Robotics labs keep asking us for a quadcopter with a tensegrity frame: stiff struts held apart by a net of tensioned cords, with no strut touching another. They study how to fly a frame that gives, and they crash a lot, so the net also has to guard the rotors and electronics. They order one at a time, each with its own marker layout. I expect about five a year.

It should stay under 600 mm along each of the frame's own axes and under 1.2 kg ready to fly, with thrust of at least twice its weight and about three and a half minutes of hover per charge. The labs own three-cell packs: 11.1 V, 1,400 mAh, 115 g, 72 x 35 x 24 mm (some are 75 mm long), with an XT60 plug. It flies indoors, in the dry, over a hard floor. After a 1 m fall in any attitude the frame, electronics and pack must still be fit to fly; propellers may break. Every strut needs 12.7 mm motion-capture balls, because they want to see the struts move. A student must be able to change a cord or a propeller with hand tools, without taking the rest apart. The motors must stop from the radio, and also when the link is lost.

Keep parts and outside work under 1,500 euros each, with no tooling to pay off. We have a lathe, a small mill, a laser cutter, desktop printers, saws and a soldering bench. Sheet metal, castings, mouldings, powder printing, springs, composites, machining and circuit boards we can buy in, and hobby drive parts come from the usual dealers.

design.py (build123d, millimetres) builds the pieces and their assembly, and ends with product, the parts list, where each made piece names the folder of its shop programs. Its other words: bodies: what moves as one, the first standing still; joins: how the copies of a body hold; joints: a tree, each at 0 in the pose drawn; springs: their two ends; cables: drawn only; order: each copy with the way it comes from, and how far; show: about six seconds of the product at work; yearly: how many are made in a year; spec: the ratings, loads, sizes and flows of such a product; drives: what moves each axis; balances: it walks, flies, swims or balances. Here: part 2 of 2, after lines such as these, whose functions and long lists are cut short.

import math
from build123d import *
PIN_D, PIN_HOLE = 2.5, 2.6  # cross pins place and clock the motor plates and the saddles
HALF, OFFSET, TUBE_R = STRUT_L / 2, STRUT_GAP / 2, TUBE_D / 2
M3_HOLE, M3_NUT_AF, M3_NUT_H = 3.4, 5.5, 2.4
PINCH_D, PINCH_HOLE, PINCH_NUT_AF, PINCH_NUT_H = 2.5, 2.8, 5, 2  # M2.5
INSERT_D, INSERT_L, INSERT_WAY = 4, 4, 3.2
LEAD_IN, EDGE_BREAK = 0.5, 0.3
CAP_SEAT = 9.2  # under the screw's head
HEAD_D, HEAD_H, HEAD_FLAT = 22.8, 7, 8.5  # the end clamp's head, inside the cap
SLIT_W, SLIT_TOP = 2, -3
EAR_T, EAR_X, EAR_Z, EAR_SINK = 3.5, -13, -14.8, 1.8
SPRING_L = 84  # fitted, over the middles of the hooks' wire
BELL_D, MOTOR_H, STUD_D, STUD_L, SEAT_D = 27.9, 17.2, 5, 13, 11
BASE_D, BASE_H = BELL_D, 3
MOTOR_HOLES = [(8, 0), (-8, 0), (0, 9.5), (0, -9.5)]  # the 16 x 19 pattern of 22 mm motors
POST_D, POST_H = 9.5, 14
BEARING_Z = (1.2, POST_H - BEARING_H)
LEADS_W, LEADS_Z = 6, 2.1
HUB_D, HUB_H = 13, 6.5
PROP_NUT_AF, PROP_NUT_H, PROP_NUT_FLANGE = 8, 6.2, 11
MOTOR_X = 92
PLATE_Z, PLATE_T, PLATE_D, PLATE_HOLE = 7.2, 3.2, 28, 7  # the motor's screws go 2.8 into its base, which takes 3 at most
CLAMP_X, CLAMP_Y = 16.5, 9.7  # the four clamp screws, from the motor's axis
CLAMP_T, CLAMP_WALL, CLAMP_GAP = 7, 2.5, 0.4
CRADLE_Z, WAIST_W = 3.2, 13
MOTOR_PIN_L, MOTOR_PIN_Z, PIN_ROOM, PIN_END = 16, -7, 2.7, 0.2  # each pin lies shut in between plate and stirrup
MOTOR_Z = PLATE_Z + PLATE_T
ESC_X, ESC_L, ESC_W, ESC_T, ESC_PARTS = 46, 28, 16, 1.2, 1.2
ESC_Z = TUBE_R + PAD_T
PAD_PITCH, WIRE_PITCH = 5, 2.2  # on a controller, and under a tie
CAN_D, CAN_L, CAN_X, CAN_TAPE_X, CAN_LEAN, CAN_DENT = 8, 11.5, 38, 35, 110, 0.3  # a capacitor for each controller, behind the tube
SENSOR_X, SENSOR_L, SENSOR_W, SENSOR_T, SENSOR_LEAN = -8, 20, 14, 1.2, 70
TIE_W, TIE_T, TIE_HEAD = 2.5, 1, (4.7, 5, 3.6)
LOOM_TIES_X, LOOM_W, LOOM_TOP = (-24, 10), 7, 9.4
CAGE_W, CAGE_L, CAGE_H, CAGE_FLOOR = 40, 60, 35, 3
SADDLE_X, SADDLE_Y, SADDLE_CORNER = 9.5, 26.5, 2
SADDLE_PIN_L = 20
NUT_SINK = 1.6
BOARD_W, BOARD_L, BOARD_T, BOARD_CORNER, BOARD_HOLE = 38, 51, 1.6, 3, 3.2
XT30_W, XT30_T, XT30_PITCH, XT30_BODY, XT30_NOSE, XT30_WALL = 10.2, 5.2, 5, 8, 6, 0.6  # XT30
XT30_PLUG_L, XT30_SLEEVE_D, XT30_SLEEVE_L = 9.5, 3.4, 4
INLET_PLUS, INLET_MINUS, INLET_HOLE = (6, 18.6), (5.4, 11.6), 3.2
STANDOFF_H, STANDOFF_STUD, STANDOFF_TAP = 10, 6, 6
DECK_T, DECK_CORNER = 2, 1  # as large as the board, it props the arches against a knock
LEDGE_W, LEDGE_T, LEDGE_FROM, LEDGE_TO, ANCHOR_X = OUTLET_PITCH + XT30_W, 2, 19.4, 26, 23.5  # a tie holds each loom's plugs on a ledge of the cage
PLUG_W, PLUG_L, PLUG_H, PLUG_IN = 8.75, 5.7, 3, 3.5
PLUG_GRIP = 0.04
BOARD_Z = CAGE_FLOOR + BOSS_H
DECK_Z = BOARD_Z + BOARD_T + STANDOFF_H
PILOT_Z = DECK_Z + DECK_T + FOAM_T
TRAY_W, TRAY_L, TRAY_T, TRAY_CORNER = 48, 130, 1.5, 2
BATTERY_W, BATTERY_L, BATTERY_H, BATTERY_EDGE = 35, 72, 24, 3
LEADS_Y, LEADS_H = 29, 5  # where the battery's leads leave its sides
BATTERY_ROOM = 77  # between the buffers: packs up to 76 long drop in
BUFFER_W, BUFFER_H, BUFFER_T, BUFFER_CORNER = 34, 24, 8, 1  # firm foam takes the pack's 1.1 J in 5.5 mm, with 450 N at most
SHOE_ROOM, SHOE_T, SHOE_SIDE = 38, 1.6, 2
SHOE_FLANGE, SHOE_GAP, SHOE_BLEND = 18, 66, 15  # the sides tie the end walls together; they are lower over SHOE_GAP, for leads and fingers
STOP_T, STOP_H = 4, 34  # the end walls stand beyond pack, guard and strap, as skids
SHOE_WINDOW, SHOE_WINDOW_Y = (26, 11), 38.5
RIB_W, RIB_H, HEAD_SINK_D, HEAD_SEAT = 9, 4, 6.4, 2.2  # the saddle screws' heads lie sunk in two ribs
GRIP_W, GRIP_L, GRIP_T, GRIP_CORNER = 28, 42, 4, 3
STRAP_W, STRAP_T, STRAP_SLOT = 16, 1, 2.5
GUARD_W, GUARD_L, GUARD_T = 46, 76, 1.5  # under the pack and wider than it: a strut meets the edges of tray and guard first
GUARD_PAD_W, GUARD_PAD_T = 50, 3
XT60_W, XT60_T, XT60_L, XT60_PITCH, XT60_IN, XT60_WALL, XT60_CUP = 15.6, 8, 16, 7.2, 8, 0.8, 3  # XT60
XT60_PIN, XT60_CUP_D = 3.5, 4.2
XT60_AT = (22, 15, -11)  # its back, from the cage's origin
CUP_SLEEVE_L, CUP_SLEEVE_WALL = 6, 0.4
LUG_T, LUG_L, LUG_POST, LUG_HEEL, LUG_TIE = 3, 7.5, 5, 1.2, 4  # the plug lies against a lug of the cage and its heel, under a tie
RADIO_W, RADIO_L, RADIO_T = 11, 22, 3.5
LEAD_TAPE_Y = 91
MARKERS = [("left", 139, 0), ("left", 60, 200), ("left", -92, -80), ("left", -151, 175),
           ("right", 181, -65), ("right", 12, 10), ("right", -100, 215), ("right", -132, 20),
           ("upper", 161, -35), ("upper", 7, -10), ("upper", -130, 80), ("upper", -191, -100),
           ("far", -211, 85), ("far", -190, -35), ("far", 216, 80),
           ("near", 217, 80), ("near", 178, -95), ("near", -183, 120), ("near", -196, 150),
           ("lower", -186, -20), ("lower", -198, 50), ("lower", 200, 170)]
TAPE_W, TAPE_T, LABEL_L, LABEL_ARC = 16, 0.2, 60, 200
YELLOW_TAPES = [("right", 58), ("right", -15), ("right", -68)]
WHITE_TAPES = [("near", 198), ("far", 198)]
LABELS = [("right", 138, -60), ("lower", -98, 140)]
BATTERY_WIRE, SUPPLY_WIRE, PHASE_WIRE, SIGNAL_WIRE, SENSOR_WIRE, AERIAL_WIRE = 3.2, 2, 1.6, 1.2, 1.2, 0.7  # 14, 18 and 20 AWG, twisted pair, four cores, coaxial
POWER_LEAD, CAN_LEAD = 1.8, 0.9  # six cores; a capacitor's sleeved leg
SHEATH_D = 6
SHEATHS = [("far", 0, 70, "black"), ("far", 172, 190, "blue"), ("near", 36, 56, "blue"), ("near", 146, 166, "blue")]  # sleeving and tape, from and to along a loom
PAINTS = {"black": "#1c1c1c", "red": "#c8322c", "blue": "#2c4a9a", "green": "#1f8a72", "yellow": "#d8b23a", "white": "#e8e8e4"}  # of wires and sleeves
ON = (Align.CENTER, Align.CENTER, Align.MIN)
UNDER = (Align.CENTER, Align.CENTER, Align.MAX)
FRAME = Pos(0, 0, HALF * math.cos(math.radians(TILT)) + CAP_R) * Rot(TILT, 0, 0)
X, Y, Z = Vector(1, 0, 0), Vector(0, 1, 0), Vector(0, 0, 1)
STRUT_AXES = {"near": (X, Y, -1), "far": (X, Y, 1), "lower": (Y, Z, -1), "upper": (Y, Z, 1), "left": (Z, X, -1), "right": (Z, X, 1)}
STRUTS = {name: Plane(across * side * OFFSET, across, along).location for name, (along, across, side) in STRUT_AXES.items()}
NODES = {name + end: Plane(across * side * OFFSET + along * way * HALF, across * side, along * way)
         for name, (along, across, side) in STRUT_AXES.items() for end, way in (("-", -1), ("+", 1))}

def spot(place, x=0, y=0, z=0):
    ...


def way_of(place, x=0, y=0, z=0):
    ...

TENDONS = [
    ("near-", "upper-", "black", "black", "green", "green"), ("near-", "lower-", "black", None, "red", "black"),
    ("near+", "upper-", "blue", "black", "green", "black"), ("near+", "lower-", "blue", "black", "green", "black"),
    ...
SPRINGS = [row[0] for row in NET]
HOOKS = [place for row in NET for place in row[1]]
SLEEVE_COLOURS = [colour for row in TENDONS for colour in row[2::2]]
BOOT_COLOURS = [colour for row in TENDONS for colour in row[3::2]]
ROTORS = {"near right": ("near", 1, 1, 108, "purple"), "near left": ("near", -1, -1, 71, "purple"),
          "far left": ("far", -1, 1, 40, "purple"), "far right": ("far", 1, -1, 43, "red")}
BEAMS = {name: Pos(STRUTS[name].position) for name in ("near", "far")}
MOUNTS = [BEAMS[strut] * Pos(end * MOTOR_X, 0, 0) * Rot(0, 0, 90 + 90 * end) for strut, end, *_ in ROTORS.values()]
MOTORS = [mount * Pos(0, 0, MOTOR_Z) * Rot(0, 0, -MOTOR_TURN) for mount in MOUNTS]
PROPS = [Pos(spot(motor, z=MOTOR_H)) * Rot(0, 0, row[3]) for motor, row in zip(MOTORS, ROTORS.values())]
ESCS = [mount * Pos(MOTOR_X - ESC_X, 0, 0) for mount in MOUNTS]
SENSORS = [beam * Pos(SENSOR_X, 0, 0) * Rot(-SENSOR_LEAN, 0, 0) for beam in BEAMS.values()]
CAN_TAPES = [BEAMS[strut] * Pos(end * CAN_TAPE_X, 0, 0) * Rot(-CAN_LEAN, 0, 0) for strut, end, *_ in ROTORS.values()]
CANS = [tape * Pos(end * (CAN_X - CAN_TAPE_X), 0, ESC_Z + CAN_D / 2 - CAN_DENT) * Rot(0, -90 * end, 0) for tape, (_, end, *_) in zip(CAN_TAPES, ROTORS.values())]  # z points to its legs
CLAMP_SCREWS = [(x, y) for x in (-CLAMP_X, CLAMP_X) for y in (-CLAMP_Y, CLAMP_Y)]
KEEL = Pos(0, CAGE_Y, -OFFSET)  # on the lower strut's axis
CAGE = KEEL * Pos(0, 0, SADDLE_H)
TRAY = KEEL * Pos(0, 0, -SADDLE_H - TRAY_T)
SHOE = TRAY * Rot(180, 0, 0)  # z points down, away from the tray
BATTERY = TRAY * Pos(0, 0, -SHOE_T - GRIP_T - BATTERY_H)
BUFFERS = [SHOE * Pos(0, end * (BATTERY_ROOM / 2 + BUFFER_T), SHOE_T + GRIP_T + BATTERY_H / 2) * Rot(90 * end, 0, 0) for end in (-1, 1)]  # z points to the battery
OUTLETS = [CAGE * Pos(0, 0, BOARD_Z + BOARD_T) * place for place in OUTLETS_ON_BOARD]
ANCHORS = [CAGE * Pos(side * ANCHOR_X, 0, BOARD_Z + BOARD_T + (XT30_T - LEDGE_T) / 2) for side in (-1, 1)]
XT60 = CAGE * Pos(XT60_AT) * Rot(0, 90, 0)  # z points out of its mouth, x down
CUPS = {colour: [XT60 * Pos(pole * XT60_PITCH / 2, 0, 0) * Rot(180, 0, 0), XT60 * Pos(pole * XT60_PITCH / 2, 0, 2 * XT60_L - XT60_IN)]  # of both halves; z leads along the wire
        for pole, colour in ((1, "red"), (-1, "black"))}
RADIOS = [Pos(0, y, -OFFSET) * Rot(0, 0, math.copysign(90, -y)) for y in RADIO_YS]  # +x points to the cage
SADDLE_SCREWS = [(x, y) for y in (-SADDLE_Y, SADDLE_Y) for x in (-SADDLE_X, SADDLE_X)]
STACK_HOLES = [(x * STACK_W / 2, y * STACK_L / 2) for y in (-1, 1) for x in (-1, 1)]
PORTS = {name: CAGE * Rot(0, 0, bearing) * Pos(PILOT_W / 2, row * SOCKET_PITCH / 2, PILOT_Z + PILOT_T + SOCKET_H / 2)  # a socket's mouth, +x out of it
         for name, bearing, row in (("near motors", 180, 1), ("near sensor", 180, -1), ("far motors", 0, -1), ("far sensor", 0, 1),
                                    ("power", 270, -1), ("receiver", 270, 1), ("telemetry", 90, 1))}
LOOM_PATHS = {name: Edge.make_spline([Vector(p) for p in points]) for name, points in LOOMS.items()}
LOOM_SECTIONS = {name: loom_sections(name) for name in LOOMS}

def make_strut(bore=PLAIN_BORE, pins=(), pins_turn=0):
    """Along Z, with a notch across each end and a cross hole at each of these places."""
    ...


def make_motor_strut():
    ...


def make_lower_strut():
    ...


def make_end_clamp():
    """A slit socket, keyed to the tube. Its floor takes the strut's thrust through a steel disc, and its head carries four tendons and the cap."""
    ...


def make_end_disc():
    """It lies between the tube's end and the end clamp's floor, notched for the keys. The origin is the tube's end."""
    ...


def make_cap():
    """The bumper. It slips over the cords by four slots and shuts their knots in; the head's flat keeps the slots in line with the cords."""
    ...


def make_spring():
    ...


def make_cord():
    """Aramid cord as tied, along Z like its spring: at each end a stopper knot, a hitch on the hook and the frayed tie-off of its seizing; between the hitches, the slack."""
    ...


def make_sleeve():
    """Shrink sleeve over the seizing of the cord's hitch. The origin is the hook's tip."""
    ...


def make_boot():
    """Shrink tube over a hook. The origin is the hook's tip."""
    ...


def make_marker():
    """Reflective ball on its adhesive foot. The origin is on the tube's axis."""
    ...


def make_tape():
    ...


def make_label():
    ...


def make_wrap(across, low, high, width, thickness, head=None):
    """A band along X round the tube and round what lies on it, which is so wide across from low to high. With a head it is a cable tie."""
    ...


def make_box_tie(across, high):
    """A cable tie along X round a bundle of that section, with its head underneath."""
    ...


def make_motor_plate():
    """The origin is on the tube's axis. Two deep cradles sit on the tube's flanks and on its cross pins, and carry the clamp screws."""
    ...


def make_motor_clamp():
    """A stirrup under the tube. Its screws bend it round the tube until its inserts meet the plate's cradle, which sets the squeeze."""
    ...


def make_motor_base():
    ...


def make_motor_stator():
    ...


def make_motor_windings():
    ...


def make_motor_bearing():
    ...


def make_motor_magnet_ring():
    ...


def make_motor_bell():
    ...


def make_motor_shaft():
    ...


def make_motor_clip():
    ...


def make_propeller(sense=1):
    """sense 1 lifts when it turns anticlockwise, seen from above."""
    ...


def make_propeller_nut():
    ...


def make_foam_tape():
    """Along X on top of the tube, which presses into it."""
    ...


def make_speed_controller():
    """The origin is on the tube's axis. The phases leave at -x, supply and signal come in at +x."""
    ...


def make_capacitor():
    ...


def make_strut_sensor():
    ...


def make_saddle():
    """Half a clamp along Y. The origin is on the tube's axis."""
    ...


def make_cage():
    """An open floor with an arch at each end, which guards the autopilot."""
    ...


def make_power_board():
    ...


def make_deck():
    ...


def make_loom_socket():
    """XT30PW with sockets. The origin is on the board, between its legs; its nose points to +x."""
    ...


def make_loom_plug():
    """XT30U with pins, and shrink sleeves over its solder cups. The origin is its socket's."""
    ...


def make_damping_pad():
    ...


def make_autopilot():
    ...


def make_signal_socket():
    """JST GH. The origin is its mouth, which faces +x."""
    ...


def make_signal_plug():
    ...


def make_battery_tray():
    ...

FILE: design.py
def make_battery_shoe():
    """Its end walls stop the battery through the buffers when the lower strut hits end-on, and meet the floor before the pack can. The origin is on the face that lies against the tray."""
    room = BATTERY_ROOM + 2 * BUFFER_T
    with BuildPart() as shoe:
        with BuildSketch(Plane.YZ) as side:
            Rectangle(room + 2 * STOP_T, STOP_H, align=(Align.CENTER, Align.MIN))
            chamfer(side.vertices().group_by(Axis.Y)[-1], 2 * LEAD_IN)
            Polygon((SHOE_GAP / 2, SHOE_FLANGE), (room / 2, STOP_H), (-room / 2, STOP_H), (-SHOE_GAP / 2, SHOE_FLANGE), align=None, mode=Mode.SUBTRACT)
            fillet(side.vertices().group_by(Axis.Y)[1], SHOE_BLEND)
        extrude(amount=SHOE_ROOM / 2 + SHOE_SIDE, both=True)
        with BuildSketch(Plane.XY.offset(SHOE_T)):
            RectangleRounded(SHOE_ROOM, room, SHOE_SIDE)
        extrude(amount=STOP_H, mode=Mode.SUBTRACT)
        with GridLocations(0, 2 * SADDLE_Y, 1, 2):
            Box(SHOE_ROOM, RIB_W, RIB_H, align=ON)
        with BuildSketch():
            with GridLocations(0, 2 * SHOE_WINDOW_Y, 1, 2):
                RectangleRounded(*SHOE_WINDOW, GRIP_CORNER)
            with GridLocations(SHOE_ROOM - STRAP_SLOT, 0, 2, 1):
                SlotCenterToCenter(STRAP_W + 1, STRAP_SLOT, rotation=90)
        extrude(amount=SHOE_T, mode=Mode.SUBTRACT)
        with Locations(*[(x, y, RIB_H) for x, y in SADDLE_SCREWS]):
            CounterBoreHole(M3_HOLE / 2, HEAD_SINK_D / 2, RIB_H - HEAD_SEAT)
    return shoe.part


def make_buffer():
    with BuildPart() as pad:
        with BuildSketch():
            RectangleRounded(BUFFER_W, BUFFER_H, BUFFER_CORNER)
        extrude(amount=BUFFER_T)
    return pad.part


def make_grip_pad():
    with BuildPart() as pad:
        with BuildSketch():
            RectangleRounded(GRIP_W, GRIP_L, GRIP_CORNER)
        extrude(amount=GRIP_T)
    return pad.part


def make_battery():
    with BuildPart() as battery:
        Box(BATTERY_W, BATTERY_L, BATTERY_H, align=ON)
        fillet(battery.edges(), BATTERY_EDGE)
        with Locations((-BATTERY_W / 2, LEADS_Y - 3, LEADS_H + 1)):  # JST XH balance plug
            Box(8, 12, 5)
    return battery.part


def make_battery_guard():
    """A hard plate under the pack. The strap passes through its slots and holds both."""
    with BuildPart() as guard:
        with BuildSketch():
            RectangleRounded(GUARD_W, GUARD_L, TRAY_CORNER)
            with GridLocations(BATTERY_W + STRAP_SLOT, 0, 2, 1):
                SlotCenterToCenter(STRAP_W, STRAP_SLOT, rotation=90, mode=Mode.SUBTRACT)
        extrude(amount=GUARD_T)
    return guard.part


def make_guard_pad():
    """Foam under the guard and past its edges, with a window for the strap."""
    with BuildPart() as pad:
        with BuildSketch():
            RectangleRounded(GUARD_PAD_W, GUARD_L, TRAY_CORNER)
            Rectangle(BATTERY_W + 2 * STRAP_SLOT + 1, STRAP_W + STRAP_SLOT + 1, mode=Mode.SUBTRACT)
        extrude(amount=GUARD_PAD_T)
    return pad.part


def make_battery_strap():
    """The origin is the guard's underside."""
    high = GUARD_T + BATTERY_H + GRIP_T + SHOE_T + TRAY_T
    with BuildSketch() as room:
        Rectangle(BATTERY_W, high, align=(Align.CENTER, Align.MIN))
    with BuildPart() as strap:
        with BuildSketch(Plane.XZ):
            offset(room.sketch, STRAP_T)
            with Locations((0, -STRAP_T)):  # the end, laid back on its hooks under the pack
                Rectangle(BATTERY_W - 2 * BATTERY_EDGE, 2 * STRAP_T)
            add(room.sketch, mode=Mode.SUBTRACT)
        extrude(amount=STRAP_W / 2, both=True)
    return strap.part


def xt60_outline(less=0):
    """Two bevelled corners key it."""
    with BuildSketch() as outline:
        Rectangle(XT60_W - 2 * less, XT60_T - 2 * less)
        chamfer(outline.vertices().group_by(Axis.X)[0], 2.4 - 0.6 * less)
    return outline.sketch


def make_supply_plug():
    """XT60 with pins, on the power board's leads."""
    with BuildPart() as plug:
        extrude(xt60_outline(), XT60_L)
        extrude(Pos(0, 0, XT60_L) * xt60_outline(XT60_WALL), -XT60_IN, mode=Mode.SUBTRACT)
        with GridLocations(XT60_PITCH, 0, 2, 1):
            Cylinder((XT60_PIN + PLUG_GRIP) / 2, XT60_L - 1, align=ON)
            Cylinder(XT60_CUP_D / 2, XT60_CUP, align=UNDER)
    return plug.part


def make_battery_plug():
    """XT60 with sockets, on the battery's leads. The origin is the floor of the other half."""
    with BuildPart() as plug:
        extrude(xt60_outline(XT60_WALL), XT60_IN)
        extrude(Pos(0, 0, XT60_IN) * xt60_outline(), XT60_L - XT60_IN)
        with GridLocations(XT60_PITCH, 0, 2, 1):
            Cylinder(XT60_CUP_D / 2, XT60_L + XT60_CUP, align=ON)
            Cylinder(XT60_PIN / 2, XT60_IN, align=ON, mode=Mode.SUBTRACT)
    return plug.part


def make_cup_sleeve():
    """Shrink sleeve over a solder cup of the XT60 and the start of its wire."""
    cup, wire = XT60_CUP_D / 2, BATTERY_WIRE / 2
    inside = [(cup, 0), (cup, XT60_CUP), (wire, XT60_CUP + 1), (wire, CUP_SLEEVE_L)]
    with BuildPart() as sleeve:
        with BuildSketch(Plane.XZ):
            Polygon(*inside, *[(r + CUP_SLEEVE_WALL, z) for r, z in reversed(inside)], align=None)
        revolve()
    return sleeve.part


def make_radio():
    """A small module in shrink film, along X on top of the tube."""
    with BuildPart() as radio:
        with Locations((0, 0, TUBE_R)):
            Box(RADIO_L, RADIO_W, RADIO_T, align=ON)
        fillet(radio.edges().filter_by(Axis.Z), 1)
    return radio.part


# ======== Standard parts

def make_socket_screw(d, length, head_d, key):
    with BuildPart() as screw:  # ISO 4762
        Cylinder(head_d / 2, d, align=ON)
        Cylinder(d / 2, length, align=UNDER)
        chamfer(screw.edges().filter_by(GeomType.CIRCLE).group_by(Axis.Z)[0] + screw.edges().group_by(Axis.Z)[-1], 0.1 * d)
        with BuildSketch(Plane.XY.offset(d)):
            RegularPolygon(key / 2, 6, major_radius=False)
        extrude(amount=-0.55 * d, mode=Mode.SUBTRACT)
    return screw.part


def make_button_screw(length):
    with BuildPart() as screw:  # ISO 7380 M3
        with BuildSketch(Plane.XZ):
            with BuildLine():
                Polyline((1.3, 1.65), (0, 1.65), (0, -length), (1.15, -length), (1.5, 0.35 - length), (1.5, 0), (2.85, 0), (2.85, 0.3))
                RadiusArc((2.85, 0.3), (1.3, 1.65), -3)
            make_face()
        revolve()
        with BuildSketch(Plane.XY.offset(1.65)):
            RegularPolygon(1, 6, major_radius=False)
        extrude(amount=-1.1, mode=Mode.SUBTRACT)
    return screw.part


def make_nut(d, across_flats, height):
    with BuildPart() as nut:  # ISO 4032
        with BuildSketch():
            RegularPolygon(across_flats / 2, 6, major_radius=False)
        extrude(amount=height)
        Hole(d / 2)
    return nut.part


def make_pin(length):
    with BuildPart() as pin:  # ISO 2338
        Cylinder(PIN_D / 2, length, align=ON)
        chamfer(pin.edges().filter_by(GeomType.CIRCLE), 0.1 * PIN_D)
    return pin.part


def make_standoff():
    with BuildPart() as standoff:  # M3, tapped above, with a stud below
        Cylinder(0.59 * M3_NUT_AF, STANDOFF_H, align=ON)
        chamfer(standoff.edges().filter_by(GeomType.CIRCLE), 0.08 * M3_NUT_AF)
        with BuildSketch():
            RegularPolygon(M3_NUT_AF / 2, 6, major_radius=False, rotation=30)
        extrude(amount=STANDOFF_H, mode=Mode.INTERSECT)
        Cylinder(1.5, STANDOFF_STUD, align=UNDER)
        with Locations((0, 0, STANDOFF_H)):
            Cylinder(1.5, STANDOFF_TAP, align=UNDER, mode=Mode.SUBTRACT)
    return standoff.part


def make_insert():
    with BuildPart() as insert:
        Cylinder(INSERT_D / 2, INSERT_L, align=UNDER)
        Hole(1.5)
    return insert.part


# ======== Copies

ENDS = [node.location for node in NODES.values()]
PINCH = [end * Pos(EAR_X, 0, EAR_Z) * Rot(-90, 0, 0) for end in ENDS]  # z runs along the pinch screw, toward its head
EAR_SEAT = SLIT_W / 2 + EAR_T - EAR_SINK
PURPLE, RED = ([k for k, row in enumerate(ROTORS.values()) if row[4] == colour] for colour in ("purple", "red"))
ANTICLOCKWISE, CLOCKWISE = ([k for k, row in enumerate(ROTORS.values()) if row[2] == sense] for sense in (1, -1))


def hooks_of(colours, colour):
    return [hook for hook, own in zip(HOOKS, colours) if own == colour]


if __name__ == "__main__":
    strut, end_clamp, cap, spring, cord, sleeve, boot = make_strut(), make_end_clamp(), make_cap(), make_spring(), make_cord(), make_sleeve(), make_boot()
    pinch_screw, pinch_nut, insert = make_socket_screw(PINCH_D, 8, 4.5, 2), make_nut(PINCH_D, PINCH_NUT_AF, PINCH_NUT_H), make_insert()
    nut, standoff, motor_pin, saddle_pin = make_nut(3, M3_NUT_AF, M3_NUT_H), make_standoff(), make_pin(MOTOR_PIN_L), make_pin(SADDLE_PIN_L)
    screw = {length: make_button_screw(length) for length in (6, 12, 30)}
    motor_strut, can, buffer, cup_sleeve, loom_socket, loom_plug = make_motor_strut(), make_capacitor(), make_buffer(), make_cup_sleeve(), make_loom_socket(), make_loom_plug()
    plate, stirrup, base, stator, windings = make_motor_plate(), make_motor_clamp(), make_motor_base(), make_motor_stator(), make_motor_windings()
    bearing, ring, bell, shaft, clip = make_motor_bearing(), make_motor_magnet_ring(), make_motor_bell(), make_motor_shaft(), make_motor_clip()
    left_prop, right_prop, prop_nut = make_propeller(1), make_propeller(-1), make_propeller_nut()
    foam_tape, esc, sensor, radio, saddle = make_foam_tape(), make_speed_controller(), make_strut_sensor(), make_radio(), make_saddle()
    socket, plug, marker, tape = make_signal_socket(), make_signal_plug(), make_marker(), make_tape()
    esc_tie = make_wrap(ESC_W, ESC_Z, ESC_Z + ESC_T + ESC_PARTS, TIE_W, TIE_T, TIE_HEAD)
    loom_tie = make_wrap(LOOM_W, LOOM_TOP - 1, LOOM_TOP, TIE_W, TIE_T, TIE_HEAD)
    radio_tape = make_wrap(RADIO_W, TUBE_R, TUBE_R + RADIO_T, TAPE_W, TAPE_T)
    anchor_tie, label, end_disc, flip = make_box_tie(LEDGE_W, XT30_T + LEDGE_T), make_label(), make_end_disc(), Rot(180, 0, 0)
    assembly = Compound(children=[
        *[FRAME * STRUTS[name] * motor_strut for name in BEAMS],  # Motor strut
        FRAME * STRUTS["lower"] * make_lower_strut(),  # Lower strut-1
        *[FRAME * STRUTS[name] * strut for name in ("upper", "left", "right")],  # Strut
        *[FRAME * end * end_clamp for end in ENDS],  # End clamp
        *[FRAME * end * end_disc for end in ENDS],  # End disc
        *[FRAME * place * Pos(0, 0, EAR_SEAT) * pinch_screw for place in PINCH],  # Pinch screw
        *[FRAME * place * Pos(0, 0, -EAR_SEAT - PINCH_NUT_H) * Rot(0, 0, 30) * pinch_nut for place in PINCH],  # Pinch nut
        *[FRAME * end * Pos(0, 0, HEAD_H) * insert for end in ENDS],  # Insert
        *[FRAME * end * cap for end in ENDS],  # Cap
        *[FRAME * end * Pos(0, 0, CAP_SEAT) * screw[6] for end in ENDS],  # Cap screw
        *[FRAME * place * spring for place in SPRINGS],  # Spring
        *[FRAME * place * cord for place in SPRINGS],  # Cord
        *[FRAME * hook * sleeve for hook in hooks_of(SLEEVE_COLOURS, "black")],  # Black sleeve
        *[FRAME * hook * sleeve for hook in hooks_of(SLEEVE_COLOURS, "red")],  # Red sleeve
        *[FRAME * hook * sleeve for hook in hooks_of(SLEEVE_COLOURS, "blue")],  # Blue sleeve
        *[FRAME * hook * sleeve for hook in hooks_of(SLEEVE_COLOURS, "green")],  # Green sleeve
        *[FRAME * hook * sleeve for hook in hooks_of(SLEEVE_COLOURS, "yellow")],  # Yellow sleeve
        *[FRAME * hook * boot for hook in hooks_of(BOOT_COLOURS, "black")],  # Black boot
        *[FRAME * hook * boot for hook in hooks_of(BOOT_COLOURS, "green")],  # Green boot
        *[FRAME * hook * boot for hook in hooks_of(BOOT_COLOURS, "red")],  # Red boot
        *[FRAME * mount * plate for mount in MOUNTS],  # Motor plate
        *[FRAME * mount * Pos(x, 0, 0) * stirrup for mount in MOUNTS for x in (-CLAMP_X, CLAMP_X)],  # Motor clamp
        *[FRAME * mount * Pos(x, y, MOTOR_Z) * screw[12] for mount in MOUNTS for x, y in CLAMP_SCREWS],  # Clamp screw
        *[FRAME * mount * Pos(x, y, CRADLE_Z - CLAMP_GAP) * insert for mount in MOUNTS for x, y in CLAMP_SCREWS],  # Clamp insert
        *[FRAME * mount * Pos(x, 0, MOTOR_PIN_Z) * motor_pin for mount in MOUNTS for x in (-CLAMP_X, CLAMP_X)],  # Motor pin
        *[FRAME * motor * Pos(x, y, -PLATE_T) * flip * screw[6] for motor in MOTORS for x, y in MOTOR_HOLES],  # Motor screw
        *[FRAME * MOTORS[k] * base for k in PURPLE],  # Motor base
        *[FRAME * MOTORS[k] * base for k in RED],  # Red motor base
        *[FRAME * motor * stator for motor in MOTORS],  # Motor stator
        *[FRAME * motor * windings for motor in MOTORS],  # Motor windings
        *[FRAME * motor * Pos(0, 0, z) * bearing for motor in MOTORS for z in BEARING_Z],  # Motor bearing
        *[FRAME * motor * ring for motor in MOTORS],  # Motor magnet ring
        *[FRAME * MOTORS[k] * bell for k in ANTICLOCKWISE],  # Motor bell
        *[FRAME * MOTORS[k] * bell for k in CLOCKWISE if k in PURPLE],  # Left-hand motor bell
        *[FRAME * MOTORS[k] * bell for k in RED],  # Red motor bell
        *[FRAME * motor * shaft for motor in MOTORS],  # Motor shaft
        *[FRAME * motor * clip for motor in MOTORS],  # Motor clip
        *[FRAME * PROPS[k] * left_prop for k in ANTICLOCKWISE],  # Anticlockwise propeller
        *[FRAME * PROPS[k] * right_prop for k in CLOCKWISE],  # Clockwise propeller
        *[FRAME * PROPS[k] * Pos(0, 0, HUB_H) * prop_nut for k in ANTICLOCKWISE],  # Propeller nut
        *[FRAME * PROPS[k] * Pos(0, 0, HUB_H) * prop_nut for k in CLOCKWISE if k in PURPLE],  # Left-hand propeller nut
        *[FRAME * PROPS[k] * Pos(0, 0, HUB_H) * prop_nut for k in RED],  # Red propeller nut
        *[FRAME * place * foam_tape for place in ESCS + SENSORS + CAN_TAPES],  # Foam tape
        *[FRAME * place * can for place in CANS],  # Capacitor
        *[FRAME * place * esc for place in ESCS],  # Speed controller
        *[FRAME * place * esc_tie for place in ESCS],  # Controller tie
        *[FRAME * place * sensor for place in SENSORS],  # Strut sensor
        *[FRAME * beam * Pos(LOOM_TIES_X[0], 0, 0) * loom_tie for beam in BEAMS.values()],  # White tie
        *[FRAME * beam * Pos(LOOM_TIES_X[1], 0, 0) * loom_tie for beam in BEAMS.values()],  # Black tie
        *[FRAME * KEEL * Pos(0, y, 0) * Rot(turn, 0, 0) * saddle for turn in (0, 180) for y in (-SADDLE_Y, SADDLE_Y)],  # Saddle
        *[FRAME * KEEL * Pos(0, y, -SADDLE_PIN_L / 2) * saddle_pin for y in (-SADDLE_Y, SADDLE_Y)],  # Saddle pin
        *[FRAME * SHOE * Pos(x, y, HEAD_SEAT) * screw[30] for x, y in SADDLE_SCREWS],  # Saddle screw
        *[FRAME * CAGE * Pos(x, y, CAGE_FLOOR - NUT_SINK) * nut for x, y in SADDLE_SCREWS],  # Saddle nut
        FRAME * CAGE * make_cage(),  # Cage-1
        FRAME * CAGE * Pos(0, 0, BOARD_Z) * make_power_board(),  # Power board-1
        *[FRAME * place * loom_socket for place in OUTLETS],  # Loom socket
        *[FRAME * place * loom_plug for place in OUTLETS],  # Loom plug
        *[FRAME * CAGE * Pos(x, y, BOARD_Z) * insert for x, y in STACK_HOLES],  # Cage insert
        *[FRAME * CAGE * Pos(x, y, BOARD_Z + BOARD_T) * standoff for x, y in STACK_HOLES],  # Standoff
        FRAME * CAGE * Pos(0, 0, DECK_Z) * make_deck(),  # Deck-1
        *[FRAME * CAGE * Pos(x, y, DECK_Z + DECK_T) * screw[6] for x, y in STACK_HOLES],  # Deck screw
        *[FRAME * place * anchor_tie for place in ANCHORS],  # Anchor tie
        FRAME * CAGE * Pos(0, 0, DECK_Z + DECK_T) * make_damping_pad(),  # Damping pad-1
        FRAME * CAGE * Pos(0, 0, PILOT_Z) * make_autopilot(),  # Autopilot-1
        *[FRAME * port * socket for port in PORTS.values()],  # Autopilot socket
        *[FRAME * port * plug for port in PORTS.values()],  # Signal plug
        FRAME * TRAY * make_battery_tray(),  # Battery tray-1
        FRAME * SHOE * make_battery_shoe(),  # Battery shoe-1
        FRAME * SHOE * Pos(0, 0, SHOE_T) * make_grip_pad(),  # Grip pad-1
        *[FRAME * place * buffer for place in BUFFERS],  # Buffer
        FRAME * BATTERY * make_battery(),  # Battery-1
        FRAME * BATTERY * Pos(0, 0, -GUARD_T) * make_battery_guard(),  # Battery guard-1
        FRAME * BATTERY * Pos(0, 0, -GUARD_T - GUARD_PAD_T) * make_guard_pad(),  # Guard pad-1
        FRAME * BATTERY * Pos(0, 0, -GUARD_T) * make_battery_strap(),  # Battery strap-1
        FRAME * XT60 * make_supply_plug(),  # Supply plug-1
        FRAME * XT60 * Pos(0, 0, XT60_L - XT60_IN) * make_battery_plug(),  # Battery plug-1
        *[FRAME * place * cup_sleeve for place in CUPS["red"]],  # Red cup sleeve
        *[FRAME * place * cup_sleeve for place in CUPS["black"]],  # Black cup sleeve
        FRAME * CAGE * Pos(XT60_AT) * Pos(LUG_TIE, LUG_T / 2, 0) * Rot(90, 0, 0) * make_box_tie(XT60_W, XT60_T + LUG_T),  # Plug tie-1
        FRAME * RADIOS[0] * radio,  # Receiver-1
        FRAME * RADIOS[1] * radio,  # Telemetry link-1
        *[FRAME * place * radio_tape for place in RADIOS],  # Radio tape
        FRAME * Pos(0, LEAD_TAPE_Y, -OFFSET) * Rot(0, 0, 90) * make_wrap(3, TUBE_R + 1, TUBE_R + 2, TAPE_W, TAPE_T),  # Lead tape-1
        *[FRAME * STRUTS[name] * Pos(0, 0, along) * Rot(0, 0, turn) * marker for name, along, turn in MARKERS],  # Marker
        *[FRAME * STRUTS[name] * Pos(0, 0, along) * tape for name, along in YELLOW_TAPES],  # Yellow tape
        *[FRAME * STRUTS[name] * Pos(0, 0, along) * tape for name, along in WHITE_TAPES],  # White tape
        *[FRAME * STRUTS[name] * Pos(0, 0, along) * Rot(0, 0, turn) * label for name, along, turn in LABELS],  # Label
    ])


# ======== Cables

def lead(d, colour, points, leaves, arrives):
    """A wire on a smooth curve through points of the frame, with the ways that it leaves and arrives."""
    path = Edge.make_spline([Vector(p) for p in points], tangents=[Vector(leaves).normalized(), Vector(arrives).normalized()], scale=False)
    steps = max(3, round(path.length / 9))
    return {"d": d, "finish": f"{PAINTS[colour]} plastic",
            "through": [["frame", list(spot(FRAME, *(path @ (k / steps)))), list(way_of(FRAME, *(path % (k / steps))))] for k in range(steps + 1)]}


def plug_of(port, row=0):
    """Where a wire enters that plug, and its way there."""
    return spot(PORTS[port], PLUG_L - PLUG_IN, row), way_of(PORTS[port], -1)


def loom(name, side):
    """Supply and signal of a strut's two speed controllers and the lead of its sensor, to their plugs on that side of the cage."""
    beam, sections, wires = BEAMS[name], LOOM_SECTIONS[name], []
    middle, pads_z, lay = sum(LOOM_TIES_X) / 2, ESC_Z + ESC_T + ESC_PARTS / 2, SUPPLY_WIRE / 2 + 0.02

    def to_port(port, row):
        end, way = plug_of(port, row)
        return [end - way * 22 - Z * 3 - Y * (4 * (side < 0)), end - way * 8, end], way

    for k, end in enumerate((-1, 1)):
        for row, d, colour, place in ((-1, SUPPLY_WIRE, "red", (end * lay, lay)), (1, SUPPLY_WIRE, "black", (end * lay, -lay)), (0, SIGNAL_WIRE, ("white", "yellow")[k], (end * 2.25, 0))):
            y = row * WIRE_PITCH
            points = [spot(beam, end * (ESC_X - ESC_L / 2), row * PAD_PITCH, pads_z), spot(beam, LOOM_TIES_X[k], y, LOOM_TOP - 1.1),
                      spot(beam, middle + end * (6 - 0.4 * y), 0.7 * y - 6.5, 6.5 + 0.4 * y), *[spot(section, *place) for section in sections]]
            if row:
                cup = OUTLETS[2 * (side > 0) + k] * Pos(XT30_BODY + XT30_PLUG_L + XT30_SLEEVE_L, row * XT30_PITCH / 2, XT30_T / 2)
                tail, way = [spot(cup, 9) - Y * (2 * (side < 0)), cup.position], way_of(cup, -1)
            else:
                tail, way = to_port(f"{name} motors", 2 * end)
            wires.append(lead(d, colour, points + tail, X * -end, way))
            if row:  # the capacitor's leg on the same pad
                can = CANS[next(n for n, rotor in enumerate(ROTORS.values()) if rotor[:2] == (name, end))]
                pad = spot(beam, end * (ESC_X - ESC_L / 2 + 1.5), row * PAD_PITCH, pads_z + ESC_PARTS / 2)
                over = [(3.5, 10.5, 3), (1, 8, 11.5)] if row > 0 else [(4.5, 13, 2), (4.5, 9, 12), (2, 0, 14)]
                leg = [spot(can, 0, row * -1.75, CAN_L / 2), *[spot(beam, end * (ESC_X - ESC_L / 2 - x), y, z) for x, y, z in over], pad]
                wires.append(lead(CAN_LEAD, colour, leg, X * -end, -Z))
    sensor = SENSORS[name == "far"]
    tail, way = to_port(f"{name} sensor", 0)
    points = [spot(sensor, 0, -SENSOR_W / 2, ESC_Z + SENSOR_T + 1), spot(beam, SENSOR_X, -2, 15), spot(beam, SENSOR_X, -13, 8), *[spot(section, 0, 2.25) for section in sections]]
    return wires + [lead(SENSOR_WIRE, "green" if name == "near" else "blue", points + tail, way_of(sensor, y=-1), way)]

def cables():
    wires = loom("near", -1) + loom("far", 1)
    for name, start, end, colour in SHEATHS:
        path = LOOM_PATHS[name]
        shares = [(start + (end - start) * k / 8) / path.length for k in range(9)]
        wires.append(lead(SHEATH_D, colour, [path @ share for share in shares], path % shares[0], path % shares[-1]))
    for mount in MOUNTS:
        for row in (-1, 0, 1):
            points = [spot(mount, BASE_D / 2 - 1, row * LEADS_W / 3, MOTOR_Z + LEADS_Z), spot(mount, CLAMP_X + CLAMP_T / 2 + 1, row * 3, MOTOR_Z + 1.3),
                      spot(mount, MOTOR_X - ESC_X - ESC_L / 2, row * PAD_PITCH, ESC_Z + ESC_T + ESC_PARTS * 0.7)]
            wires.append(lead(PHASE_WIRE, "black", points, way_of(mount, 1), way_of(mount, 1)))
    for pole, colour, inlet in ((1, "red", INLET_PLUS), (-1, "black", INLET_MINUS)):
        supply, battery = CUPS[colour]
        mouth, hole = spot(supply, z=CUP_SLEEVE_L), spot(CAGE, *inlet, BOARD_Z)
        radius = min(mouth.X - hole.X, hole.Z - mouth.Z)
        bend = Vector(hole.X + radius * (1 - math.sqrt(0.5)), (mouth.Y + 2 * hole.Y) / 3, mouth.Z + radius * (1 - math.sqrt(0.5)))
        wires.append(lead(BATTERY_WIRE, colour, [spot(supply, z=XT60_CUP), mouth, bend, hole], -X, Z))
        mouth, cell = spot(battery, z=CUP_SLEEVE_L), spot(BATTERY, BATTERY_W / 2, LEADS_Y - pole * 2, LEADS_H)
        back = Vector(mouth.X, cell.Y, cell.Z)
        wires.append(lead(BATTERY_WIRE, colour, [spot(battery, z=XT60_CUP), mouth, (mouth + back) / 2 + X * 0.48 * (back - mouth).length, back, cell], X, -X))
    end, way = plug_of("power")
    socket = spot(CAGE, 0, -BOARD_L / 2 + 1, BOARD_Z + BOARD_T + 2)
    wires.append(lead(POWER_LEAD, "red", [socket, (socket + end) / 2 - Y * 10, end], -Y, way))
    receiver, telemetry = (spot(place, RADIO_L / 2, 0, TUBE_R + RADIO_T / 2) for place in RADIOS)
    end, way = plug_of("receiver")
    wires.append(lead(SENSOR_WIRE, "black", [receiver, (receiver + end) / 2, end - way * 9, end], Y, way))
    end, way = plug_of("telemetry")
    along = [(0, LEAD_TAPE_Y + y, TUBE_R + 1 - OFFSET) for y in (TAPE_W, 0, -TAPE_W)]
    wires.append(lead(SENSOR_WIRE, "red", [telemetry, *along, (Vector(along[-1]) + end) / 2, end - way * 9, end], -Y, way))
    for row, hang in ((-1, [(-6, -76, -121), (-9, -81, -135), (-7, -87, -152), (-2, -98, -175)]), (1, [(-9, -75, -121), (-19, -80, -134), (-36, -90, -147), (-57, -102, -162)])):
        wires.append(lead(AERIAL_WIRE, "black", [spot(RADIOS[0], -RADIO_L / 2, 2 + 2 * row, TUBE_R + RADIO_T / 2), *hang], -Y, Vector(hang[-1]) - Vector(hang[-2])))
    return wires


# ======== Names of copies, joins and the order of assembly

def copies(name, count, first=0):
    return [f"{name}-{first + k + 1}" for k in range(count)]


def by_kind(kinds):
    """Copy names for a row of pieces of several kinds."""
    return [kind and f"{kind}-{kinds[:k + 1].count(kind)}" for k, kind in enumerate(kinds)]


def put(names, place=None, way=None, travel=20):
    return {"put": names, "from": list(way_of(FRAME * place, *way)), "travel": travel} if place is not None else {"put": names}


def laid(names, how):
    return {"put": names, "in_place": how}


TUBES = dict(zip(STRUTS, [*copies("Motor strut", 2), "Lower strut-1", *copies("Strut", 3)]))
NODE_NUMBER = {name: k + 1 for k, name in enumerate(NODES)}
CORD_NODES = [node for row in TENDONS for node in row[:2]]
SLEEVES = by_kind([f"{colour.title()} sleeve" for colour in SLEEVE_COLOURS])
BOOTS = by_kind([colour and f"{colour.title()} boot" for colour in BOOT_COLOURS])
BASES = by_kind(["Red motor base" if k in RED else "Motor base" for k in range(4)])
BELLS, PROP_NUTS = (by_kind([f"Red {name}" if k in RED else f"Left-hand {name}" if k in CLOCKWISE else name.capitalize() for k in range(4)]) for name in ("motor bell", "propeller nut"))
PROPELLERS = by_kind(["Anticlockwise propeller" if row[2] > 0 else "Clockwise propeller" for row in ROTORS.values()])
MOTOR_FIXED = [[BASES[k], f"Motor stator-{k + 1}", f"Motor windings-{k + 1}", *copies("Motor bearing", 2, 2 * k)] for k in range(4)]
MOTOR_TURNING = [[BELLS[k], f"Motor magnet ring-{k + 1}", f"Motor shaft-{k + 1}", f"Motor clip-{k + 1}"] for k in range(4)]
STUCK_ON = [*zip(copies("Yellow tape", 3), YELLOW_TAPES), *zip(copies("White tape", 2), WHITE_TAPES), *zip(copies("Label", 2), LABELS)]
UP, DOWN, HERE = (0, 0, 1), (0, 0, -1), Location()


def joins():
    out = []
    for name, n in NODE_NUMBER.items():
        out += [[f"End disc-{n}", f"End clamp-{n}", "glue"]]  # so that it stays in the socket while the tube is out
        out += [[f"End clamp-{n}", TUBES[name[:-1]], "clamp"]]  # a fall twists a loaded strut with 1.6 N m: the pinch screw holds 0.9, the keys the rest, at 18 MPa
        out += [[f"Insert-{n}", f"End clamp-{n}", "press"]]  # the knurled insert is melted in
    for k, node in enumerate(CORD_NODES):
        cord = f"Cord-{k // 2 + 1}"
        out += [[cord, f"End clamp-{NODE_NUMBER[node]}", "tie"], [SLEEVES[k], cord, "crimp"]]  # shrunk on by heat
        out += [[BOOTS[k], SLEEVES[k], "crimp"]] if BOOTS[k] else []  # shrunk on by heat
    out += [[cord, spring, "tie"] for cord, spring in zip(copies("Cord", len(TENDONS)), copies("Spring", len(TENDONS)))]
    for k, (strut, *_) in enumerate(ROTORS.values()):
        tube, esc, tape = TUBES[strut], f"Speed controller-{k + 1}", f"Foam tape-{k + 1}"
        out += [[name, tube, "clamp"] for name in (f"Motor plate-{k + 1}", *copies("Motor clamp", 2, 2 * k))]
        out += [[tape, tube, "glue"], [esc, tape, "glue"], [f"Controller tie-{k + 1}", tube, "tie"]]
        out += [[f"Foam tape-{k + 7}", tube, "glue"], [f"Capacitor-{k + 1}", f"Foam tape-{k + 7}", "glue"]]
        out += [[pin, tube, "glue"] for pin in copies("Motor pin", 2, 2 * k)]  # so that it stays in the tube while the plate is off
    out += [[name, f"Motor clamp-{k // 2 + 1}", "press"] for k, name in enumerate(copies("Clamp insert", 16))]  # melted in
    out += [[name, "Cage-1", "press"] for name in copies("Cage insert", 4)]  # melted in
    for k, strut in enumerate(BEAMS):
        tube, tape = TUBES[strut], f"Foam tape-{k + 5}"
        out += [[tape, tube, "glue"], [f"Strut sensor-{k + 1}", tape, "glue"], [f"White tie-{k + 1}", tube, "tie"], [f"Black tie-{k + 1}", tube, "tie"]]
    out += [[name, TUBES["lower"], "clamp"] for name in copies("Saddle", 4)]
    out += [[name, TUBES["lower"], "glue"] for name in ("Radio tape-1", "Radio tape-2", "Lead tape-1", *copies("Saddle pin", 2))]
    out += [["Receiver-1", "Radio tape-1", "glue"], ["Telemetry link-1", "Radio tape-2", "glue"], ["Damping pad-1", "Deck-1", "glue"], ["Autopilot-1", "Damping pad-1", "glue"],
            *[[name, "Battery shoe-1", "glue"] for name in ("Grip pad-1", *copies("Buffer", 2))]]
    out += [["Battery strap-1", name, "tie"] for name in ("Battery-1", "Battery guard-1", "Battery tray-1")]  # closed by hook and loop
    out += [["Guard pad-1", "Battery guard-1", "glue"]]
    out += [["Battery plug-1", "Supply plug-1", "press"]]  # held by its sprung pins and pulled apart by hand
    for socket, plug in zip(copies("Loom socket", 4), copies("Loom plug", 4)):
        out += [[socket, "Power board-1", "solder"], [plug, socket, "press"]]  # held by its sprung pins
    out += [[name, "Cage-1", "tie"] for name in (*copies("Anchor tie", 2), "Plug tie-1")] + [["Plug tie-1", "Supply plug-1", "tie"]]
    out += [[f"{colour.title()} cup sleeve-{k + 1}", plug, "crimp"] for colour in CUPS for k, plug in enumerate(("Supply plug-1", "Battery plug-1"))]  # shrunk on by heat
    out += [[plug, socket, "press"] for plug, socket in zip(copies("Signal plug", len(PORTS)), copies("Autopilot socket", len(PORTS)))]  # latched
    out += [[f"Marker-{k + 1}", TUBES[row[0]], "glue"] for k, row in enumerate(MARKERS)]
    return out + [[name, TUBES[row[0]], "glue"] for name, row in STUCK_ON]


def drive_steps(k):
    """A motor is screwed to its plate on the bench. The plate drops onto the tube's two pins, and two stirrups clamp it there."""
    mount = MOUNTS[k]
    steps = [put(copies("Motor pin", 2, 2 * k), mount, UP),
             {"group": f"drive {k + 1}", "steps": [put([f"Motor plate-{k + 1}"]), put(MOTOR_FIXED[k] + MOTOR_TURNING[k], mount, UP), put(copies("Motor screw", 4, 4 * k), mount, DOWN)]},
             put([f"@drive {k + 1}"], mount, UP)]
    for n in (2 * k, 2 * k + 1):
        steps += [{"group": f"stirrup {n + 1}", "steps": [put([f"Motor clamp-{n + 1}"]), put(copies("Clamp insert", 2, 2 * n), mount, UP)]}, put([f"@stirrup {n + 1}"], mount, DOWN)]
    return steps + [put(copies("Clamp screw", 4, 4 * k), mount, UP, 30), put([f"Foam tape-{k + 1}"], mount, UP), put([f"Speed controller-{k + 1}"], mount, UP),
                    laid([f"Controller tie-{k + 1}"], "tied"), put([f"Foam tape-{k + 7}"], CAN_TAPES[k], UP), put([f"Capacitor-{k + 1}"], CAN_TAPES[k], UP)]


def cage_steps():
    """The boards are stacked in the cage on the bench, all from above; four screws draw shoe, tray, saddles and cage together round the tube and its two pins."""
    stack = [put(["Cage-1"]), put(copies("Cage insert", 4), HERE, UP, 40), put(copies("Saddle nut", 4), HERE, UP, 8),
             {"group": "board", "steps": [put(["Power board-1"]), put(copies("Loom socket", 4), HERE, UP)]}, put(["@board"], HERE, UP, 40), put(copies("Standoff", 4), HERE, UP, 40),
             {"group": "supply", "steps": [put(["Supply plug-1"]), laid(["Red cup sleeve-1", "Black cup sleeve-1"], "threaded")]},  # it hangs on the power board's leads
             put(["@supply"], XT60, UP), laid(["Plug tie-1"], "tied"),
             put(["Deck-1"], HERE, UP), put(["Damping pad-1"], HERE, UP), put(["Autopilot-1", *copies("Autopilot socket", len(PORTS))], HERE, UP), put(copies("Deck screw", 4), HERE, UP)]
    return [put(copies("Saddle pin", 2), HERE, UP), put(copies("Saddle", 2), HERE, UP), {"group": "cage", "steps": stack}, put(["@cage"], HERE, UP, 40), put(copies("Saddle", 2, 2), HERE, DOWN),
            put(["Battery tray-1"], HERE, DOWN), put(["Battery shoe-1"], HERE, DOWN), put(copies("Saddle screw", 4), HERE, DOWN, 60), put(["Grip pad-1"], HERE, DOWN, 40),
            put(copies("Buffer", 2), HERE, DOWN, 40), put(["Receiver-1", "Telemetry link-1"], HERE, UP), laid(["Radio tape-1", "Radio tape-2", "Lead tape-1"], "wound")]


def strut_steps(strut):
    steps = [put([TUBES[strut]])]
    for node in (strut + "-", strut + "+"):
        n = NODE_NUMBER[node]
        end, pinch = ENDS[n - 1], PINCH[n - 1]
        steps += [{"group": f"end {n}", "steps": [put([f"End clamp-{n}"]), put([f"End disc-{n}"], end, DOWN, 30)]}, put([f"@end {n}"], end, UP, 30), put([f"Insert-{n}"], end, UP), put([f"Pinch nut-{n}"], pinch, DOWN), put([f"Pinch screw-{n}"], pinch, UP)]
    if strut in BEAMS:
        k = list(BEAMS).index(strut)
        steps += drive_steps(2 * k) + drive_steps(2 * k + 1)
        steps += [put([f"Foam tape-{k + 5}"], SENSORS[k], UP), put([f"Strut sensor-{k + 1}"], SENSORS[k], UP), laid([f"White tie-{k + 1}", f"Black tie-{k + 1}"], "tied")]
    steps += cage_steps() if strut == "lower" else []
    steps += [laid([name], "wound") for name, row in STUCK_ON if row[0] == strut]
    return steps + [put([f"Marker-{k + 1}"], STRUTS[strut] * Rot(0, 0, row[2]), (1, 0, 0)) for k, row in enumerate(MARKERS) if row[0] == strut]


def order():
    """Each strut is fitted out on the bench, a motor strut with its loom, and laid in a jig. The tendons come ready tied: a hook stretches each, and its two knots
    drop into their seats. The caps shut them in, the looms are plugged in, and propellers and battery come last."""
    steps = []
    for strut, (along, across, side) in STRUT_AXES.items():
        steps += [{"group": strut, "steps": strut_steps(strut)}, put([f"@{strut}"], HERE, across * side, 200)]
    for k, place in enumerate(SPRINGS):
        steps += [put([f"Spring-{k + 1}"], HERE, place.position.normalized(), 40), laid([f"Cord-{k + 1}"], "threaded")]
    steps += [laid(SLEEVES, "threaded"), laid([name for name in BOOTS if name], "threaded")]  # shrunk on when the tendon is tied
    for k, end in enumerate(ENDS):
        steps += [put([f"Cap-{k + 1}"], end, UP), put([f"Cap screw-{k + 1}"], end, UP)]
    steps += [put([f"Loom plug-{k + 1}"], place, (1, 0, 0)) for k, place in enumerate(OUTLETS)] + [laid(copies("Anchor tie", 2), "tied")]
    steps += [put([f"Signal plug-{k + 1}"], port, (1, 0, 0)) for k, port in enumerate(PORTS.values())]
    for name, (strut, end, *_) in zip(PROPELLERS, ROTORS.values()):  # in through the open face over its strut, along the strut, and down onto the shaft
        moves = ((0, 0, STUD_L + 12), (-end * MOTOR_X, 0, 0), (0, STRUT_AXES[strut][2] * HALF, 0))
        steps += [{"put": [name], "path": [list(way_of(FRAME, *move)) for move in moves]}]
    return steps + [put(PROP_NUTS, HERE, UP, 10), put(["Battery-1"], HERE, DOWN, 40),
                    {"group": "guard", "steps": [put(["Battery guard-1"]), put(["Guard pad-1"], HERE, DOWN)]}, put(["@guard"], HERE, DOWN, 40), laid(["Battery strap-1"], "threaded"),
                    {"group": "battery lead", "steps": [put(["Battery plug-1"]), laid(["Red cup sleeve-2", "Black cup sleeve-2"], "threaded")]}, put(["@battery lead"], XT60, UP)]


def show():
    angles, steps = dict.fromkeys(ROTORS, 0), []
    for seconds, speeds in ((1, (180, 180, 180, 180)), (2, (540, 540, 540, 540)), (1.5, (600, 360, 600, 360)), (1.5, (360, 360, 600, 600))):
        angles = {name: angle + speed * seconds for (name, angle), speed in zip(angles.items(), speeds)}
        steps.append({"move": angles, "seconds": seconds, "steady": True})
    return steps


def bought(name, material, finish, grams, **more):
    return {"bought": name, "material": material, "finish": finish, "grams": grams, **more}


def thread(d, pitch, start, end, male=False, **more):
    return {"male": male, "d": d, "pitch": pitch, "from": list(start), "to": list(end), **more}


MOTOR = "brushless outrunner motor 2205, 2300 KV, shaft 5, 27 A"
AUTOPILOT = "flight controller module 36 x 36 with gyroscopes, compass, barometer and JST GH connectors, 5 V 1 W"
BASE_THREADS = [thread(3, 0.5, (x, y, 0), (x, y, BASE_H)) for x, y in MOTOR_HOLES]
# The clockwise rotors have left-hand threads, so that drag tightens every propeller nut.
STUD_THREAD, LEFT_STUD_THREAD = ([thread(STUD_D, 0.8, (0, 0, MOTOR_H), (0, 0, MOTOR_H + STUD_L), male=True, left=left)] for left in (False, True))
NUT_THREAD, LEFT_NUT_THREAD = ([thread(STUD_D, 0.8, (0, 0, 0), (0, 0, PROP_NUT_H), left=left)] for left in (False, True))
PURPLE_ANODISED, RED_ANODISED, PROP_RED, TAPE_YELLOW = "#9a5aa8 paint", "#a82430 paint", "#b0142c plastic", "#cfc83a plastic"

product = {
    "name": "Tensegrity quadcopter",
    "yearly": 5,
    "pieces": {
        # The tube maker cuts, notches and drills the tubes in one setting. A plain one buckles at 1060 N, a motor strut at 1870, the lower one at 2900.
        "Motor strut": bought("roll-wrapped carbon fibre tube 12 x 10 x 500, notched, four cross holes", "carbon fibre", "#141414 plastic", 27),
        "Lower strut": bought("roll-wrapped carbon fibre tube 12 x 8 x 500, notched, two cross holes", "carbon fibre", "#141414 plastic", 49),
        "Strut": bought("roll-wrapped carbon fibre tube 12 x 11 x 500, notched", "carbon fibre", "#141414 plastic", 14),
        "End clamp": {"folder": "end_clamp", "material": "PA12", "finish": "#e08a2c plastic"},
        "End disc": {"folder": "end_disc", "material": "steel", "finish": "steel"},
        "Cap": {"folder": "cap", "material": "PA12", "finish": "#2c2c2e plastic"},
        "Pinch screw": {"bought": "ISO4762 M2.5x8 with locking patch", "finish": "brass"},
        "Pinch nut": {"bought": "ISO4032 M2.5", "finish": "brass"},
        "Insert": {"bought": "INSERT M3x4"},
        "Cap screw": {"bought": "ISO7380 M3x6 with locking patch", "finish": "blackened steel"},
        "Spring": {"folder": "spring", "material": "spring steel", "finish": "blackened steel"},  # patented wire, EN 10270-1 DH
        "Cord": bought("braided aramid cord 1.2, 1500 N", "aramid", "#c2ad62 plastic", 0.4, flexible=True),  # knotted on a pin jig, bedded in at 400 N and sealed; its knots hold 650 N
        **{f"{colour.title()} sleeve": bought("heat-shrink sleeve 3.2", "polyolefin", f"{PAINTS[colour]} plastic", 0.06, flexible=True) for colour in sorted(set(SLEEVE_COLOURS))},
        **{f"{colour.title()} boot": bought("heat-shrink sleeve 9.5", "polyolefin", f"{PAINTS[colour]} plastic", 0.1, flexible=True) for colour in ("black", "green", "red")},
        "Motor plate": {"folder": "motor_plate", "material": "PA12", "finish": "black plastic"},
        "Motor clamp": {"folder": "motor_clamp", "material": "PA12", "finish": "#b8402a plastic"},
        "Clamp screw": {"bought": "ISO7380 M3x12 with locking patch", "finish": "blackened steel"},
        "Clamp insert": {"bought": "INSERT M3x4"},
        "Motor pin": {"bought": "ISO2338 2.5x16"},
        "Motor screw": {"bought": "ISO7380 M3x6 with locking patch", "finish": "blackened steel"},
        "Motor base": bought(MOTOR, "aluminium 7075", PURPLE_ANODISED, 4.1, threads=BASE_THREADS),
        "Red motor base": bought(MOTOR, "aluminium 7075", RED_ANODISED, 4.1, threads=BASE_THREADS),
        "Motor stator": bought(MOTOR, "silicon steel", "steel", 5.8),
        "Motor windings": bought(MOTOR, "copper", "copper", 5.2),
        "Motor bearing": bought(MOTOR, "bearing steel", "steel", 0.6),
        "Motor magnet ring": bought(MOTOR, "steel and neodymium magnets", "blackened steel", 8.5, inside="nickel"),
        "Motor bell": bought(MOTOR, "aluminium 7075", PURPLE_ANODISED, 2.7, threads=STUD_THREAD),
        "Left-hand motor bell": bought(MOTOR, "aluminium 7075", PURPLE_ANODISED, 2.7, threads=LEFT_STUD_THREAD),
        "Red motor bell": bought(MOTOR, "aluminium 7075", RED_ANODISED, 2.7, threads=LEFT_STUD_THREAD),
        "Motor shaft": bought(MOTOR, "steel", "steel", 1.3),
        "Motor clip": bought(MOTOR, "spring steel", "blackened steel", 0.05),
        "Anticlockwise propeller": bought("three-blade propeller 6 x 4, anticlockwise, bore 5", "PC", PROP_RED, 5),
        "Clockwise propeller": bought("three-blade propeller 6 x 4, clockwise, bore 5", "PC", PROP_RED, 5),
        "Propeller nut": bought("flanged nylon-insert propeller nut M5", "aluminium", PURPLE_ANODISED, 0.7, threads=NUT_THREAD),
        "Left-hand propeller nut": bought("flanged nylon-insert propeller nut M5, left-hand thread", "aluminium", PURPLE_ANODISED, 0.7, threads=LEFT_NUT_THREAD),
        "Red propeller nut": bought("flanged nylon-insert propeller nut M5, left-hand thread", "aluminium", RED_ANODISED, 0.7, threads=LEFT_NUT_THREAD),
        "Foam tape": bought("double-sided foam tape 6 x 2", "foam", "black rubber", 0.1),
        "Speed controller": bought("brushless speed controller 35 A, 3 to 6 cells", "FR4", "#26282c plastic", 4),
        "Capacitor": bought("low-ESR polymer capacitor 330 uF 25 V, 8 x 11.5", "aluminium", "#26282c plastic", 0.9),
        "Controller tie": bought("cable tie 2.5 x 100, nylon, 80 N", "pa66", "black plastic", 0.3, flexible=True),
        "Strut sensor": bought("nine-axis inertial sensor module, 5 V 0.02 W", "FR4", "#2c3f94 plastic", 1.5),
        "White tie": bought("cable tie 2.5 x 100, nylon, 80 N", "pa66", "white plastic", 0.3, flexible=True),
        "Black tie": bought("cable tie 2.5 x 100, nylon, 80 N", "pa66", "black plastic", 0.3, flexible=True),
        "Saddle": {"folder": "saddle", "material": "PETG", "finish": "#6a6a6a plastic"},
        "Saddle pin": {"bought": "ISO2338 2.5x20"},
        "Saddle screw": {"bought": "ISO7380 M3x30 with locking patch", "finish": "blackened steel"},
        "Saddle nut": {"bought": "ISO4032 M3"},
        "Cage": {"folder": "cage", "material": "PA12", "finish": "white plastic"},
        "Power board": {"folder": "power_board", "material": "FR4", "finish": "#14283c plastic"},
        "Loom socket": bought("XT30PW board connector, female, 30 A", "brass contacts in nylon", "black plastic", 1.1),
        "Loom plug": bought("XT30U connector plug, male, 30 A, with sleeved solder cups", "brass contacts in nylon", "black plastic", 0.9),
        "Cage insert": {"bought": "INSERT M3x4"},
        "Standoff": bought("male-female hexagon standoff M3 x 10 + 6, 5.5 across flats, aluminium", "aluminium", "black anodised", 0.7,
                           threads=[thread(3, 0.5, (0, 0, STANDOFF_H), (0, 0, STANDOFF_H - STANDOFF_TAP)), thread(3, 0.5, (0, 0, 0), (0, 0, -STANDOFF_STUD), male=True)]),
        "Deck": {"folder": "deck", "material": "PETG", "finish": "black plastic"},
        "Anchor tie": bought("cable tie 2.5 x 100, nylon, 80 N", "pa66", "black plastic", 0.3, flexible=True),
        "Deck screw": {"bought": "ISO7380 M3x6 with locking patch", "finish": "blackened steel"},
        "Damping pad": {"folder": "damping_pad", "material": "foam", "finish": "#e4dfb4 plastic"},
        "Autopilot": bought(AUTOPILOT, "FR4", "black plastic", 9),
        "Autopilot socket": bought(AUTOPILOT, "tinned brass contacts in nylon", "#e8e2cc plastic", 0.3),
        "Signal plug": bought("JST GH connector plug, 6 poles, with crimp contacts", "tinned brass contacts in nylon", "white plastic", 0.1),
        "Battery tray": {"folder": "battery_tray", "material": "PC", "finish": "clear"},
        "Battery shoe": {"folder": "battery_shoe", "material": "PA12", "finish": "black plastic"},
        "Grip pad": {"folder": "grip_pad", "material": "foam", "finish": "black rubber"},
        "Buffer": {"folder": "buffer", "material": "foam", "finish": "black rubber"},  # firm EVA
        "Battery": bought("lithium polymer battery pack 3S, 11.1 V, 1400 mAh, 65 C, with balance plug", "lithium polymer", "#18181a plastic", 115),
        "Battery guard": {"folder": "battery_guard", "material": "PC", "finish": "clear"},
        "Guard pad": {"folder": "guard_pad", "material": "foam", "finish": "black rubber"},  # firm EVA
        "Battery strap": bought("hook-and-loop strap 16 x 200", "fabric", "black fabric", 2, flexible=True),
        "Supply plug": bought("XT60 connector, male, 60 A", "pa66", "#e0b03c plastic", 3.2),
        "Battery plug": bought("XT60 connector, female, 60 A", "pa66", "#e0b03c plastic", 3.5),
        **{f"{colour.title()} cup sleeve": bought("heat-shrink sleeve 6.4", "polyolefin", f"{PAINTS[colour]} plastic", 0.05, flexible=True) for colour in CUPS},
        "Plug tie": bought("cable tie 2.5 x 100, nylon, 80 N", "pa66", "black plastic", 0.3, flexible=True),
        "Receiver": bought("radio receiver 2.4 GHz with two aerials, 5 V 0.3 W", "FR4", "black plastic", 2),
        "Telemetry link": bought("Wi-Fi telemetry module, 5 V 0.5 W", "FR4", "black plastic", 2),
        "Radio tape": bought("insulating tape 16 wide", "PVC", TAPE_YELLOW, 0.2, flexible=True),
        "Lead tape": bought("insulating tape 16 wide", "PVC", TAPE_YELLOW, 0.2, flexible=True),
        "Marker": bought("reflective motion-capture marker 12.7 on an adhesive foot", "PS", "#b4b6b8 plastic", 0.8),
        "Yellow tape": bought("insulating tape 16 wide", "PVC", TAPE_YELLOW, 0.2, flexible=True),
        "White tape": bought("insulating tape 16 wide", "PVC", "white plastic", 0.2, flexible=True),
        "Label": bought("self-adhesive film 60 wide", "PET", "#b0b0ac plastic", 0.3, flexible=True),
    },
    "bodies": {"frame": [], **{f"{name} rotor": [*MOTOR_TURNING[k], PROPELLERS[k], PROP_NUTS[k]] for k, name in enumerate(ROTORS)}},
    "joins": joins(),
    "joints": [{"name": name, "type": "hinge", "on": "frame", "moves": f"{name} rotor", "at": list(spot(FRAME * MOTORS[k], z=POST_H / 2)), "axis": list(way_of(FRAME, z=row[2]))}
               for k, (name, row) in enumerate(ROTORS.items())],
    # 2300 rpm/V is 0.0042 N m an ampere: 20 A rated, 27 A peak, 25,500 rpm without load at 11.1 V
    "drives": [{"joint": name, "by": [f"Motor stator-{k + 1}", f"Motor magnet ring-{k + 1}"], "rated": 0.08, "peak": 0.11, "speed": 153000, "brake": False} for k, name in enumerate(ROTORS)],
    "balances": True,
    "springs": [{"copy": f"Spring-{k + 1}", "from": ["frame", list(spot(FRAME * place))], "to": ["frame", list(spot(FRAME * place, z=SPRING_L))]} for k, place in enumerate(SPRINGS)],
    # Battery rail: 11.1 V from the pack (91 A), through the XT60 (60 A, the only hard switch) and the power board's shunts to a 40 A fuse for each motor strut.
    #   It carries 19 A in hover. The autopilot reads the shunts and holds the total to 60 A, which gives 23 N of thrust, 2.2 times the weight.
    #   A motor draws its 27 A only for the 0.1 s in which it runs up; all four at once warm the XT60 by 1 K and leave the fuses whole.
    #   Each speed controller (35 A) has its own XT30 (30 A), a red and a black 18 AWG wire in its strut's loom, and a capacitor on its pads.
    #   It feeds its motor by three phase wires, senses the rotor by back-EMF and brakes it.
    # 5 V rail: 2 A from the power board's step-down converter, behind a fuse of its own, with the current and voltage readings, by one six-core lead to the autopilot.
    #   It runs for as long as the pack gives 6 V. The autopilot passes it on to both strut sensors (I2C, four cores in the looms), the receiver (S.BUS) and the telemetry link (UART).
    # The flight pack has no protection chip, and nothing cuts it off in the air: the autopilot lands the machine when 1.12 Ah is drawn; it warns at 10.5 V and lands at 10.2 V in any case.
    # Signals: a twisted pair of signal and signal ground from the autopilot to each speed controller, in the looms. Stop: the radio's kill switch and the lost-link failsafe end these signals.
    "cables": cables(),
    "order": order(),
    "show": show(),
    "spec": {"grams": 900,
             "volts": 11.1, "watts": 209, "run_hours": 0.06,  # in hover at the 1.08 kg that it weighs with its wires: 2.65 N and 48 W a rotor, and four fifths of the pack
             "loads": [{"on": name, "newtons": 7, "way": list(way_of(FRAME, z=1)), "at": list(spot(FRAME * place, z=HUB_H / 2))} for name, place in zip(PROPELLERS, PROPS)]  # full thrust
             + [{"on": "Battery shoe-1", "newtons": 450, "way": list(way_of(FRAME * BUFFERS[1], z=-1)), "at": list(spot(FRAME * BUFFERS[1]))}]},  # the battery, when the lower strut hits end-on
}
